We need a gripper fork for the tool magazine on our CNC routers: a clip that stores one BT30 tool holder, taper up. Each machine carries about ten, so plan on 20,000 a year. The spindle pushes the holder in sideways and pulls it out the same way, and there's no air or power at the magazine. The flange is 46 mm across with a 60 degree V groove, 8 mm wide at the rim and 38 mm across the root. The spindle always parks with the drive slots in line with that move.

The heaviest tool is 5 kg and mustn't droop more than 0.5 mm. A badly timed spindle can tug 250 N along the tool's axis, and that mustn't break anything. The magazine jerks tools at up to half a g. The axis faults above 200 N of push. Keep the fork within 80 mm wide (also while it opens), 105 mm long and 15 mm thick, not counting dowels and screw heads, and under 170 g. The plate is already drilled: two M6 threads 37 mm apart, 67.5 mm behind the tool's axis, and two dowel holes, reamed 5.1 mm and 8 mm deep, 37 mm apart and 58 mm behind it. Customers will swap worn forks themselves without re-teaching the machine, which forgives 1 mm. I want 10,000 changes out of each, dry, in dust and chips.

Aim for 12 euros made. We're a plastics moulding shop with a small machine room. Our toolroom builds plain two-half moulds only, and there's one operator per press, so nothing fiddly to put together.

## Design

**What the fork has to survive**

Two jobs pull against each other. Along the tool's axis the fork must be stiff: 5 kg hanging for months, and 250 N now and then. I size for a 6 kg tool, 60 N, and for five times its weight, 295 N. Sideways it must give way on every change, yet hold against half a g on 5 kg, which is 25 N.

The obvious cheap answer is one acetal moulding with arms that spread. It fails twice. An M6 screw at 9 Nm pulls about 9/(0.2 × 0.006) = 7.5 kN, and under a 12 mm washer with some 80 mm² of bearing that is 94 MPa, above acetal's yield. The arms are also far too stiff to be the spring. One 20 mm wide and 13 mm thick, bending over 54 mm, needs about 800 N to move 2.3 mm, against a limit of 200 N for the whole push. Slimming it would give away the stiffness that carries the tool.

Pivoted jaws with coil springs would separate the two jobs. They also add at least five loose pieces to each fork, 100,000 a year through one operator's hands, with pivots that collect dust. At 12 euros I rule them out.

So the arms stay rigid, with steel inside, and a curved slit cuts a slim acetal finger free at the outside of each. The arms carry and the fingers retain.

**Seat and fingers**

The seat is an arc of 23.15 mm radius, 0.15 mm more than the flange. A ridge with the groove's own 60 degree flanks stands in to 20.6 mm, so it overlaps the groove's flank by 2.4 mm. The ridge is 8 mm wide at its foot. In a 13 mm body that leaves lands of 2.7 and 2.3 mm on either side to centre the rim, which is what sets the thickness.

Outside the seat come about 5 mm of wall, a slit about 2 mm wide, and the finger. The finger runs back beside the seat, so its length adds nothing in front. It thickens from about 2.5 mm near the head to more than 4 mm at its root, where the bending moment is highest. The slit ends there in a 4 mm round eye, so that no sharp corner starts a crack.

Each head's nose stands 20.7 mm from the centreline where it meets the rim, so the 23 mm flange pushes it out 2.3 mm. With 12 mm of lever that is a swing of 11 degrees, or 0.19 rad. Spread over 14.7 mm of beam with a mean thickness of 3.3 mm, the strain is 0.19 × 1.65/14.7 = 2.1%. Acetal takes that many times, but not for ever.

The force per nose is about 0.19 × 2200 × 39/(12 × 14.7), or 90 N. The entry ramp leans 6 degrees at rest and 17 when the finger is fully swung. With a friction angle of 11 degrees, push-in is 2 × 90 × tan 28° = 96 N. Once the holder is home, the nose lies 22.1 mm from the axis when free, so the rim keeps it 0.9 mm open and it goes on pressing the holder into the seat.

**Steel from the tool to the plate**

The tool's weight acts on its axis, so most of it lands on the two tips of the seat. The steel has to reach that far. A prong 2.2 mm wide and 3.6 mm high runs inside the ridge's root to 1 mm beyond the axis. At its neck, 8.3 mm from the load, 295 N gives 147.5 × 8.3/4.0 = 306 MPa, with the rounded edges counted. 42CrMo4 yields at about 400 MPa even when annealed; mild steel, at about 250 MPa, would yield.

Behind each prong a tongue 5.5 mm thick runs along the arm to a pad. As a 10 mm wide cantilever 52 mm long it drops 0.05 mm under 30 N, and the prong adds about 0.02 mm.

The pads stand 0.15 mm proud of the plastic at the plate. The screw seats stand 0.5 mm proud of the recess floor on the far side. The screws therefore clamp 8.65 mm of steel and nothing else, and creep can't loosen them. The worst pull tips the fork about the pads' rear edge, at least 4 mm behind the screws: 295 × 71.5/4/2 = 2.6 kN per screw, well inside the 7.5 kN of preload.

Two separate inserts would be simpler, but then plastic would set the pitch of the dowels. I join them with a hollow tray under the space between the pads, so both dowel holes are reamed in one piece of steel in one set-up. An insert milled from solid starts as a block of about 450 g, and more than two thirds becomes chips. Investment casting gives the prongs, tongues and tray directly. Machining is left to the screw seats, pad faces and holes, followed by grinding and zinc plating with the pin holes masked. The edges of the prongs, tongues and tray are rounded to 0.8 mm, because acetal shrinking onto a sharp edge cracks.

**A mould with no slides**

The body is injection moulded round the insert. The ridge would be an undercut in a straight pull, so the parting plane lies at the edge of the heads' crest: one flank opens each way and two halves are enough. Walls have 1 degree of draft. The mounting-face half forms the pocket and carries the ejectors.

Thick acetal sinks, so a pocket 13.5 × 15.5 mm and 8 mm deep fills the tray, and a core 10 mm deep hollows each head. Pins in the mould hold the tongues from both faces and the tray through the pocket's floor, leaving small holes. A 4 mm hole through each tongue lets the melt tie both covers together.

The dowels are bought, ISO 2338, 5 × 14 mm. They press 8.5 mm into holes reamed 4.98 mm and stand 5.5 mm proud, short of the plate's 8 mm. The screw holes and dowels match its drilling: 37 mm apart, 67.5 and 58 mm behind the axis.

The order is: quench, temper, finish, plate and degrease the insert; heat it to 130 °C and load it; mould; trim the gate and flash; anneal at 150 °C; press in the dowels against an anvil, for which the screw recess runs on behind them; then snap a master holder in and out.

**Check against the brief**

- Size: met. 66 mm wide, about 69 with both fingers open, against 80; 93 mm long, against 105; 13.15 mm thick, against 15. The screw heads stand about 3 mm beyond the far face.
- Mass: met, 147 g against 170 g. Solid steel of this outline would pass 300 g.
- Droop: met, about 0.23 mm against 0.5 mm: 0.07 mm of bending, and 0.16 mm of play in the groove once the seat has opened on cooling.
- 250 N tug: to be tested. In straight bending the steel stays below yield even at 295 N, but the groove's sloping flanks also push the prongs apart, and the acetal round them must share that load without cracking. On steel alone it adds 147.5 × tan 30° × 8.3/2.5 = 283 MPa, past annealed yield in all, so the insert must be quenched and tempered.
- Push-in: to be tested. I expect about 100 N, and up to 145 N with a dry, heavy tool.
- Half a g: to be tested. I estimate 40 to 55 N to pull a holder out, against 25 N. What creep takes from that under a stored holder must be worked out.
- Drive slots: not shown. They clear the ridge, but with no key only grip stops a stored holder turning; that must be calculated, or a key added.
- Swap without re-teaching: to be tested. Dowel play gives 0.05 mm of shift and 0.16 mm by rotation. Seat play is 0.15 mm, plus about 0.13 mm that the seat may open on cooling. Together that is about 0.5 mm, and just under 1 mm if the old fork sat at the opposite extreme, which leaves almost nothing for moulding tolerances. The seat must be cut smaller by what it opens, and the sum redone with them.
- 10,000 changes: to be tested. At 2.1% strain the fingers are what wears out. That is a mean, so the peak is still to be found; the test must run dry, with dust and chips in the slits.
- 12 euros: not costed. One casting, a mould without slides, moulded-in springs and only two pins to fit all serve it. The casting, heat treatment, machining and plating must be quoted before release.

Two more weak spots stay open. The cover over the prongs and tray is only about 1.6 to 2 mm, so it is the first place to look for cracks; its shrinkage strain needs working out. The fingers shrink freely while the steel holds the rest, so each nose should end about 0.5 mm back from its drawn place; the mould must allow for it, and the master holder will show whether the grip survives that.

design.py (build123d, millimetres) builds the pieces and their assembly, and ends with product, the parts list, where each made piece names the folder of its shop programs. Its other words: joins: how the copies of a body hold; order: each copy with the way it comes from, and how far; show: about six seconds of the product at work; stands: false if it is held, hung or bolted down; mounted: what a wall, door or bench holds; part_of: the larger machine; limbs: a latch, tab or flap that bends as part of its piece; carries: the load of its use; yearly: how many are made in a year; spec: the ratings, loads, sizes and flows of such a product; tolerances: datums, sizes and fits that matter, by piece.

FILE: design.py
"""BT30 tool holder gripper fork: an acetal body moulded round a cast alloy steel insert, with two dowel pins."""
from functools import cache
from math import cos, radians, sin, sqrt, tan

from build123d import *

# The origin lies on the holder's axis and the mouth opens to +y. Places are those of the right half;
# a corner is (x, y, radius).
FLANGE_R, GROOVE_W, GROOVE_ANGLE = 23, 8, 60  # BT30 flange and V groove, MAS 403
TOOL_WEIGHT = 60  # newtons, for a holder and cutter of 6 kg
AXIAL_PULL = 295  # newtons along the tool's axis, borne briefly

# Body
THICK, EDGE_R = 13, 0.4
PARTING, DRAFT = 5, 1
REAR_X, REAR_Y, REAR_R, REAR_STEP, REAR_SLOPE = 22, -74.5, 220, 0.4, 0.8
BASE_X, BASE_Y, SPLAY = 26.5, -71, 6
KNEE_Y, KNEE_R = -5, 60
SLOT_R, SLOT_Y, SLOT_MOUTH, SLOT_MOUTH_R = 6.5, -39.5, (8.5, -21.5), 1.5
POCKET_W, POCKET_L, POCKET_Y, POCKET_DEPTH, POCKET_R, POCKET_EDGE_R = 13.5, 15.5, -59.5, 8, 2, 0.8
SUPPORT_D, SUPPORT_AT, TRAY_PIN_D, TRAY_PIN_Y = 4.2, (22.8, -25.3), 2.2, -63
EJECTOR_D, EJECTOR_DEPTH, EJECTORS = 4.5, 0.1, [(9, -48), (23, -42), (14, -25.5), (25.5, -16)]
GATE_Y, GATE_W, GATE_H, GATE_PROUD = -47, 3, 2.5, 0.4  # the trimmed gate on the right side wall
RECESS_W = 12.8  # room for an M6 screw on its ISO 7089 washer, and for an anvil behind the pin

# Seat: the ridge's flanks are those of the BT30 groove, moved out by the play.
# There is no key; the holder's drive slots must lie along y, clear of the ridge.
SEAT_PLAY, CREST_R = 0.15, 20.6
RIDGE = 3.7  # how far it stands out from each head
FLANK_PLAY = 0.15  # on the heads, so that they bear on the flange's rim and don't wedge in its groove
SEAT_R = FLANGE_R + SEAT_PLAY
FLANK_SLOPE = tan(radians(GROOVE_ANGLE / 2))
GROOVE_Z = PARTING + GROOVE_W / 2 - FLANK_PLAY - RIDGE * FLANK_SLOPE

# Fingers: the flange pushes each nose out by FLANGE_R - NOSE_X as it passes
SLIT_R, SLIT_W, SLIT_START, SLIT_END = 30.1, 2, 7, -21
HORN_X, HORN_Y, THROAT = 24.5, 3.9, (22.5, 6.2)  # the seat's tip, and the head's shoulder across the slit
SHOULDER, TIP_X, TIP_Y, HEEL_Y = (32, 9.5), 26, 18.3, 7.5
NOSE_X, NOSE_Y, NOSE_R, RAMP = 20.7, 8, 2, 6
FINGER_PIVOT, FINGER_SWING = (31.5, -4), 11  # the head swings about this point as the beam bends
HEAD_CORE = [(22.4, 8.7, 1.2), (30, 6.5, 1.2), (23.4, 18.5, 1.1)]  # from the far face, against sink
CORE_DEPTH, CORE_DRAFT = 10, 3

# Mounting face
BOLT_X, BOLT_Y, BOLT_D = 18.5, -67.5, 6.5  # clearance for M6
PIN_Y, PIN_D, PIN_L, PIN_CHAMFER, PIN_PROUD = -58, 5, 14, 0.5, 5.5  # ISO 2338 m6
PIN_FIT, PIN_LEAD = 0.02, 0.2  # pressed into the pad

# Insert: one casting, so that steel sets the pins' pitch and keeps both pads in one plane
PAD_IN, PAD_OUT, PAD_FRONT, PAD_REAR, PAD_R = 9.5, 25, -51.5, -71.5, 2
STEP_X, STEP_Y = 9, -66.5  # the pad widens toward its rear
PAD_TOP, SCREW_SEAT = THICK + 0.15, PARTING - 0.5  # both proud of the plastic, so that the screws clamp steel only
TAB_X, TAB_FRONT, TAB_REAR = 30, -59, -69.5  # the tab ends flush with the side wall, short of TAB_X
PAD_LOW, EAR_X = 3.5, 24.4  # as cast; the screw's seat is milled into both
NOTCHES = [(25.8, TAB_REAR, 0.5), (24.8, -70.3, 0.5), (23.8, -69, 0.4), (21.3, -70.8, 0.3), (22.5, -71.5, 0.5), (21.7, -72.7, 0.7),
           (14.2, -71.7, 0.6), (15, -70.4, 0.4), (13, -68.2, 0.6), (12, -69.4, 0.8), (12.5, PAD_REAR, 0.6)]
# Its buried frame: a tongue along each arm, and a tray under the pocket that ties the two together
FRAME_LOW, FRAME_TOP, FRAME_EDGE_R = 4, 9.5, 0.8
FRAME = [(22.6, -71.3, 1.5), (24.6, -69, 1.5), (24.6, -50, 5), (29.5, -15, 2.5),
         (21.5, -15, 3), (17.5, -20, 15), (11.3, -23.7, 3), (9.2, -47.9, 7)]
TRAY_W, TRAY_L, TRAY_R, TRAY_COVER = 21, 23, 4, 2
TRAY_LOW, TRAY_FLOOR, TRAY_TOP = 1.6, 3.2, 11
KEY_D, KEY_AT = 4, (18.5, -38)  # the melt ties both covers together through the tongue
# Each tongue ends in a prong, which runs behind the seat's ridge to where the tool bears
PRONG_H = 3.6
PRONG = [(22.2, 1, 1), (22.2, -10.8, 21.5), (12, -18.8, 1.5), (12, -27, 1), (27, -27, 1),
         (27, -17, 1), (22, -11, 4.5), (24.4, -5, 17), (24.4, 1, 1)]


def polar(radius, angle):
    return Vector(radius * cos(radians(angle)), radius * sin(radians(angle)))


def both_sides(points):
    return [(side * x, y) for x, y in points for side in (1, -1)]


def pair(shape):
    return [shape, shape.mirror(Plane.YZ)]


def round_corners(sketch, corners):
    for *at, radius in corners:
        if radius:
            fillet(sketch.vertices().sort_by_distance(Vector(*at))[0], radius)


def rounded(corners):
    """A face through corners."""
    with BuildSketch(mode=Mode.PRIVATE) as sketch:
        Polygon([corner[:2] for corner in corners], align=None)
        round_corners(sketch, corners)
    return sketch.face()


def drafted(face, start, end, end_r=0, angle=DRAFT):
    """A prism of face between two heights, which narrows toward end and may be rounded there."""
    way = (0, 0, end - start)
    with BuildPart(mode=Mode.PRIVATE) as part:
        extrude(Pos(Z=start) * face, abs(end - start), dir=way)
        draft(part.faces().filter_by(lambda f: abs(f.normal_at().Z) < 0.5), Plane((0, 0, start), z_dir=way), angle)
        if end_r:
            fillet(part.faces().sort_by(Axis((0, 0, 0), way))[-1].edges(), end_r)
    return part.part


def side_wall(y):
    return BASE_X + (y - BASE_Y) * tan(radians(SPLAY)), y


def plan():
    """The fork's outline on the parting plane."""
    rear = (0, REAR_Y + REAR_R - sqrt(REAR_R ** 2 - REAR_X ** 2))
    knee = side_wall(KNEE_Y)
    nose = Vector(NOSE_X + NOSE_R, NOSE_Y) + polar(NOSE_R + RIDGE, 180 - RAMP)
    lip, heel = [(nose.X + (y - nose.Y) * tan(radians(RAMP)), y) for y in (TIP_Y, HEEL_Y)]
    horn_tip = (sqrt(CREST_R ** 2 - HORN_Y ** 2), HORN_Y)
    with BuildSketch(mode=Mode.PRIVATE) as sketch:
        with BuildLine():
            # Base, side and head
            RadiusArc(rear, (REAR_X, REAR_Y), REAR_R)
            Polyline((REAR_X, REAR_Y), (BASE_X, BASE_Y), knee, SHOULDER, (TIP_X, TIP_Y), lip, heel, THROAT, polar(SLIT_R, SLIT_START))
            # Slit, with a round eye at the finger's root
            slit = CenterArc((0, 0), SLIT_R, SLIT_START, SLIT_END - SLIT_START)
            eye = CenterArc(polar(SLIT_R - SLIT_W, SLIT_END), SLIT_W, SLIT_END, -270)
            horn_back = polar((eye @ 1).length, SLIT_START - 2)
            RadiusArc(eye @ 1, horn_back, -horn_back.length)
            Polyline(horn_back, (HORN_X, HORN_Y), horn_tip)
            # Seat and central slot
            slot = CenterArc((0, SLOT_Y), SLOT_R, -90, 90 - SPLAY)
            wall = IntersectingLine(slot @ 1, slot % 1, CenterArc((0, 0), CREST_R, -90, 90, mode=Mode.PRIVATE))
            RadiusArc(horn_tip, wall @ 1, CREST_R)
            Line(slot @ 0, rear)
        make_face()
        round_corners(sketch, [(REAR_X, REAR_Y, 2), (BASE_X, BASE_Y, 2.5), (knee, KNEE_R), (SHOULDER, 2), (TIP_X, TIP_Y, 1.5),
                               (lip, 2), (heel, 2.5), (THROAT, 8), (slit @ 0, 2.5), (eye @ 1, 1), (horn_back, 1.5),
                               (HORN_X, HORN_Y, 2), (horn_tip, 0.6), (wall @ 1, 0.8)])
        mirror(about=Plane.YZ)
    return sketch.face()


def flange_sections(at, outward, play=0):
    """The room that the holder's flange takes above and below the ridge, as two upright faces."""
    plane = Plane(at, x_dir=outward, z_dir=outward.cross(Vector(0, 0, 1)))
    reach, faces = RIDGE + 0.3, []
    for way, end in ((1, THICK + 1), (-1, -1)):
        foot = GROOVE_Z + way * (GROOVE_W / 2 - play)
        lean = abs(end - foot) * tan(radians(DRAFT))
        faces.append(plane * rounded([(0, foot, 0), (lean, end, 0), (-reach, end, 0), (-reach, foot - way * reach * FLANK_SLOPE, 0)]))
    return faces


@cache
def form():
    """The fork's outer form, which body and insert share."""
    with BuildPart(mode=Mode.PRIVATE) as flange:
        # Along the head's ramp and round its nose
        with BuildLine() as path:
            nose = CenterArc((NOSE_X + NOSE_R, NOSE_Y), NOSE_R, 180 - RAMP, 70)
            ramp = PolarLine(nose @ 0, TIP_Y, 90 - RAMP)
            PolarLine(nose @ 1, 2 * NOSE_R, direction=nose % 1)
        for section in flange_sections(ramp @ 1, polar(1, -RAMP), FLANK_PLAY):
            sweep(section, path.wire())
        split(bisect_by=Plane.ZX.offset(HORN_Y + 0.5))
        # Round the seat, then straight on to the slit, so that the flange passes freely
        revolve(flange_sections((0, -SEAT_R), Vector(0, -1)), Axis.Z, 90)
        extrude(flange_sections((SEAT_R, 0), Vector(1, 0)), HORN_Y + 0.2, dir=(0, 1, 0))
    outline = plan()
    with BuildPart(mode=Mode.PRIVATE) as part:
        # The far half steps in a little at the parting line, and slopes at the rear
        add(drafted(outline, THICK, 0))
        split(bisect_by=Plane.XY.offset(PARTING), keep=Keep.BOTTOM)
        with Locations((0, REAR_Y - sqrt(REAR_R ** 2 - REAR_X ** 2), PARTING / 2)):
            Cone(REAR_R + REAR_SLOPE, REAR_R + REAR_STEP, PARTING, mode=Mode.SUBTRACT)
        add(drafted(outline, PARTING, THICK))
        add(pair(flange.part), mode=Mode.SUBTRACT)
    return part.part


def recesses(depth):
    """The room behind each bolt hole and pin, open to the rear."""
    with BuildSketch(mode=Mode.PRIVATE) as slot:
        SlotCenterPoint((BOLT_X, REAR_Y), (BOLT_X, PIN_Y), RECESS_W)
    return pair(drafted(slot.face(), 0, depth))


@cache
def casting():
    """The insert before it is machined: the frame with its prongs, both pads, and an ear beside each screw's head."""
    frame = FRAME + [(-x, y, radius) for x, y, radius in reversed(FRAME)]
    pad = [(STEP_X, STEP_Y, 1), (PAD_IN, STEP_Y + 1, 1), (PAD_IN, PAD_FRONT, PAD_R), (PAD_OUT, PAD_FRONT, PAD_R), (PAD_OUT, TAB_FRONT, PAD_R),
           (TAB_X, TAB_FRONT, 0), (TAB_X, TAB_REAR, 0), *NOTCHES, (STEP_X, PAD_REAR, 0.8)]
    ear = [(EAR_X, TAB_REAR + 1, 0), (TAB_X, TAB_REAR + 1, 0), (TAB_X, TAB_FRONT - 1, 0), (EAR_X, TAB_FRONT - 1, 0)]
    with BuildPart(mode=Mode.PRIVATE) as block:
        extrude(Pos(Z=PAD_LOW) * rounded(pad), THICK - PAD_LOW, dir=(0, 0, 1))
        extrude(rounded(ear), PAD_LOW, dir=(0, 0, 1))
        add(form(), mode=Mode.INTERSECT)
        extrude(block.faces().sort_by(Axis.Z)[-1], PAD_TOP - THICK)
    with BuildPart(mode=Mode.PRIVATE) as prong:
        extrude(Pos(Z=GROOVE_Z) * rounded(PRONG), PRONG_H / 2, both=True)
        fillet(prong.edges().filter_by(Plane.XY), FRAME_EDGE_R)
    with BuildPart(mode=Mode.PRIVATE) as part:
        with BuildSketch(Plane.XY.offset(FRAME_LOW)):
            add(rounded(frame))
            with Locations(both_sides([KEY_AT])):
                Circle(KEY_D / 2, mode=Mode.SUBTRACT)
        extrude(amount=FRAME_TOP - FRAME_LOW)
        fillet(part.edges().filter_by(Plane.XY), FRAME_EDGE_R)
        # Tray, hollowed round the pocket
        with BuildSketch(Plane((0, POCKET_Y, TRAY_LOW))):
            RectangleRounded(TRAY_W, TRAY_L, TRAY_R)
        extrude(amount=TRAY_TOP - TRAY_LOW)
        levels = part.edges().group_by(Axis.Z)
        fillet(levels[0] + levels[-1], FRAME_EDGE_R)
        with BuildSketch(Plane((0, POCKET_Y, TRAY_FLOOR))):
            RectangleRounded(POCKET_W + 2 * TRAY_COVER, POCKET_L + 2 * TRAY_COVER, POCKET_R + TRAY_COVER)
        extrude(amount=THICK, mode=Mode.SUBTRACT)
        fillet(part.edges(Select.LAST).filter_by(Plane.XY), FRAME_EDGE_R)
        add(pair(block.part) + pair(prong.part))
    return part.part


def make_insert():
    with BuildPart() as part:
        add(casting())
        add(recesses(SCREW_SEAT), mode=Mode.SUBTRACT)
        with Locations(Plane.XY.offset(PAD_TOP)):
            with Locations(both_sides([(BOLT_X, BOLT_Y)])):
                Hole(BOLT_D / 2)
            with Locations(both_sides([(BOLT_X, PIN_Y)])):
                CounterSinkHole((PIN_D - PIN_FIT) / 2, PIN_D / 2 + PIN_LEAD, counter_sink_angle=90)
    return part.part


def make_locating_pin():
    with BuildPart() as part:
        Cylinder(PIN_D / 2, PIN_L, align=(Align.CENTER, Align.CENTER, Align.MIN))
        chamfer(part.edges().filter_by(GeomType.CIRCLE), PIN_CHAMFER)
    return part.part


def gate_section(width, height, out):
    """A section of the melt's channel, which stands on the parting plane, so far out from the right side wall."""
    foot, top = width / 2, width / 2 - height / 10
    return (Plane.YZ.offset(side_wall(GATE_Y)[0] + out) * Pos(GATE_Y, PARTING)
            * rounded([(-foot, 0, 0), (foot, 0, 0), (top, height, width / 3), (-top, height, width / 3)]))


def make_body():
    pocket = Pos(Y=POCKET_Y) * RectangleRounded(POCKET_W, POCKET_L, POCKET_R).face()
    tray_pin = Pos(Y=TRAY_PIN_Y) * Circle(TRAY_PIN_D / 2).face()
    support = Pos(SUPPORT_AT) * Circle(SUPPORT_D / 2).face()
    with BuildPart() as part:
        add(form())
        corners = [(x, y, z) for x, y in both_sides([SLOT_MOUTH]) for z in (1, THICK - 1)]
        fillet([part.edges().sort_by_distance(at)[0] for at in corners], SLOT_MOUTH_R)
        fillet(part.faces().sort_by(Axis.Z)[-1].edges(), EDGE_R)
        extrude(gate_section(GATE_W, GATE_H, GATE_PROUD), 3 * GATE_PROUD, dir=(-1, 0, 0))
        # Pocket between the pads
        add(drafted(pocket, THICK, THICK - POCKET_DEPTH), mode=Mode.SUBTRACT)
        fillet(part.edges(Select.LAST).filter_by(Plane.XY), POCKET_EDGE_R)
        # Marks of the ejectors, and holes of the pins that hold the insert in the mould
        with BuildSketch(Plane.XY.offset(THICK)):
            with Locations(both_sides(EJECTORS)):
                Circle(EJECTOR_D / 2)
        extrude(amount=-EJECTOR_DEPTH, mode=Mode.SUBTRACT)
        add(drafted(tray_pin, THICK - POCKET_DEPTH, TRAY_FLOOR), mode=Mode.SUBTRACT)
        add(pair(drafted(support, THICK, FRAME_TOP)), mode=Mode.SUBTRACT)
        add(pair(drafted(support, 0, FRAME_LOW)), mode=Mode.SUBTRACT)
        # Far face: the screws' recesses, and a core in each head
        add(recesses(PARTING), mode=Mode.SUBTRACT)
        add(pair(drafted(rounded(HEAD_CORE), 0, CORE_DEPTH, EDGE_R, CORE_DRAFT)), mode=Mode.SUBTRACT)
        add(casting(), mode=Mode.SUBTRACT)
    return part.part


if __name__ == "__main__":
    pin = make_locating_pin()
    assembly = Compound(children=[
        Location() * make_body(),  # Body-1
        Location() * make_insert(),  # Insert-1
        *[Location((x, y, PAD_TOP + PIN_PROUD - PIN_L)) * pin for x, y in both_sides([(BOLT_X, PIN_Y)])],  # Locating pin
    ])


def fingers(swing, seconds):
    return {"move": {"right finger": swing, "left finger": swing}, "seconds": seconds}


product = {
    "name": "BT30 tool holder gripper fork",
    "yearly": 20000,
    "part_of": "tool magazine of a CNC router",
    "stands": False,
    "mounted": ["Insert-1"],
    "pieces": {
        "Body": {"folder": "body", "material": "acetal (POM)", "finish": "white plastic"},
        "Insert": {"folder": "insert", "material": "alloy steel 42CrMo4", "finish": "zinc steel"},
        "Locating pin": {"bought": f"ISO2338 {PIN_D}x{PIN_L}"},
    },
    "joins": [["Body-1", "Insert-1", "overmould"], ["Locating pin-1", "Insert-1", "press"], ["Locating pin-2", "Insert-1", "press"]],
    "limbs": [{"name": name, "of": "Body-1", "box": [[min(0, side * 40), HORN_Y + 0.1, -1], [max(0, side * 40), TIP_Y + 1, THICK + 1]],
               "at": [side * FINGER_PIVOT[0], FINGER_PIVOT[1], GROOVE_Z], "axis": [0, 0, -side], "range": [0, FINGER_SWING]}
              for name, side in (("right finger", 1), ("left finger", -1))],
    "order": [{"put": ["Insert-1"]},
              {"put": ["Body-1"], "from": [0, 0, -1], "travel": 20},  # moulded in place round the insert, not pushed on
              {"put": ["Locating pin-1", "Locating pin-2"], "from": [0, 0, 1], "travel": PIN_L}],
    "show": [fingers(FINGER_SWING, 1.5), fingers(FINGER_SWING / 3, 0.4), fingers(FINGER_SWING / 3, 1.4), fingers(FINGER_SWING, 1.2), fingers(0, 1.5)],
    # The tool bears on the ridge, through the flank of its groove; either face of the fork may be uppermost
    "carries": [{"on": ["Body-1"], "newtons": TOOL_WEIGHT}],
    # The mould shuts on the pads and the screws' seats, so the height between them is held closely
    "tolerances": {"Insert": {"general": "ISO 2768-mK",
                              "datums": [[BOLT_X, (BOLT_Y + PIN_Y) / 2, PAD_TOP], [BOLT_X, PIN_Y, GROOVE_Z], [-BOLT_X, PIN_Y, GROOVE_Z]],
                              "features": [*({"at": [x, y, GROOVE_Z], "size": "H7", "position": 0.02, "ra": 0.8} for x, y in both_sides([(BOLT_X, PIN_Y)])),
                                           *({"at": [x, y, SCREW_SEAT], "place": 0.02} for x, y in both_sides([(BOLT_X, (BOLT_Y + PIN_Y) / 2)]))]}},
    "spec": {"size": [66, 93, 18.7], "grams": 147,
             "mates": [["Body-1", "BT30 flange groove"], ["Insert-1", "M6 clearance holes and 5 mm dowels"]],
             "loads": [{"on": "Body-1", "newtons": newtons / 2, "way": [0, 0, way], "at": [x, y, GROOVE_Z - way * (GROOVE_W / 2 - 1)]}
                       for newtons, way in ((TOOL_WEIGHT, -1), (AXIAL_PULL, 1)) for x, y in both_sides([(FLANGE_R - 1, 0)])]},
}
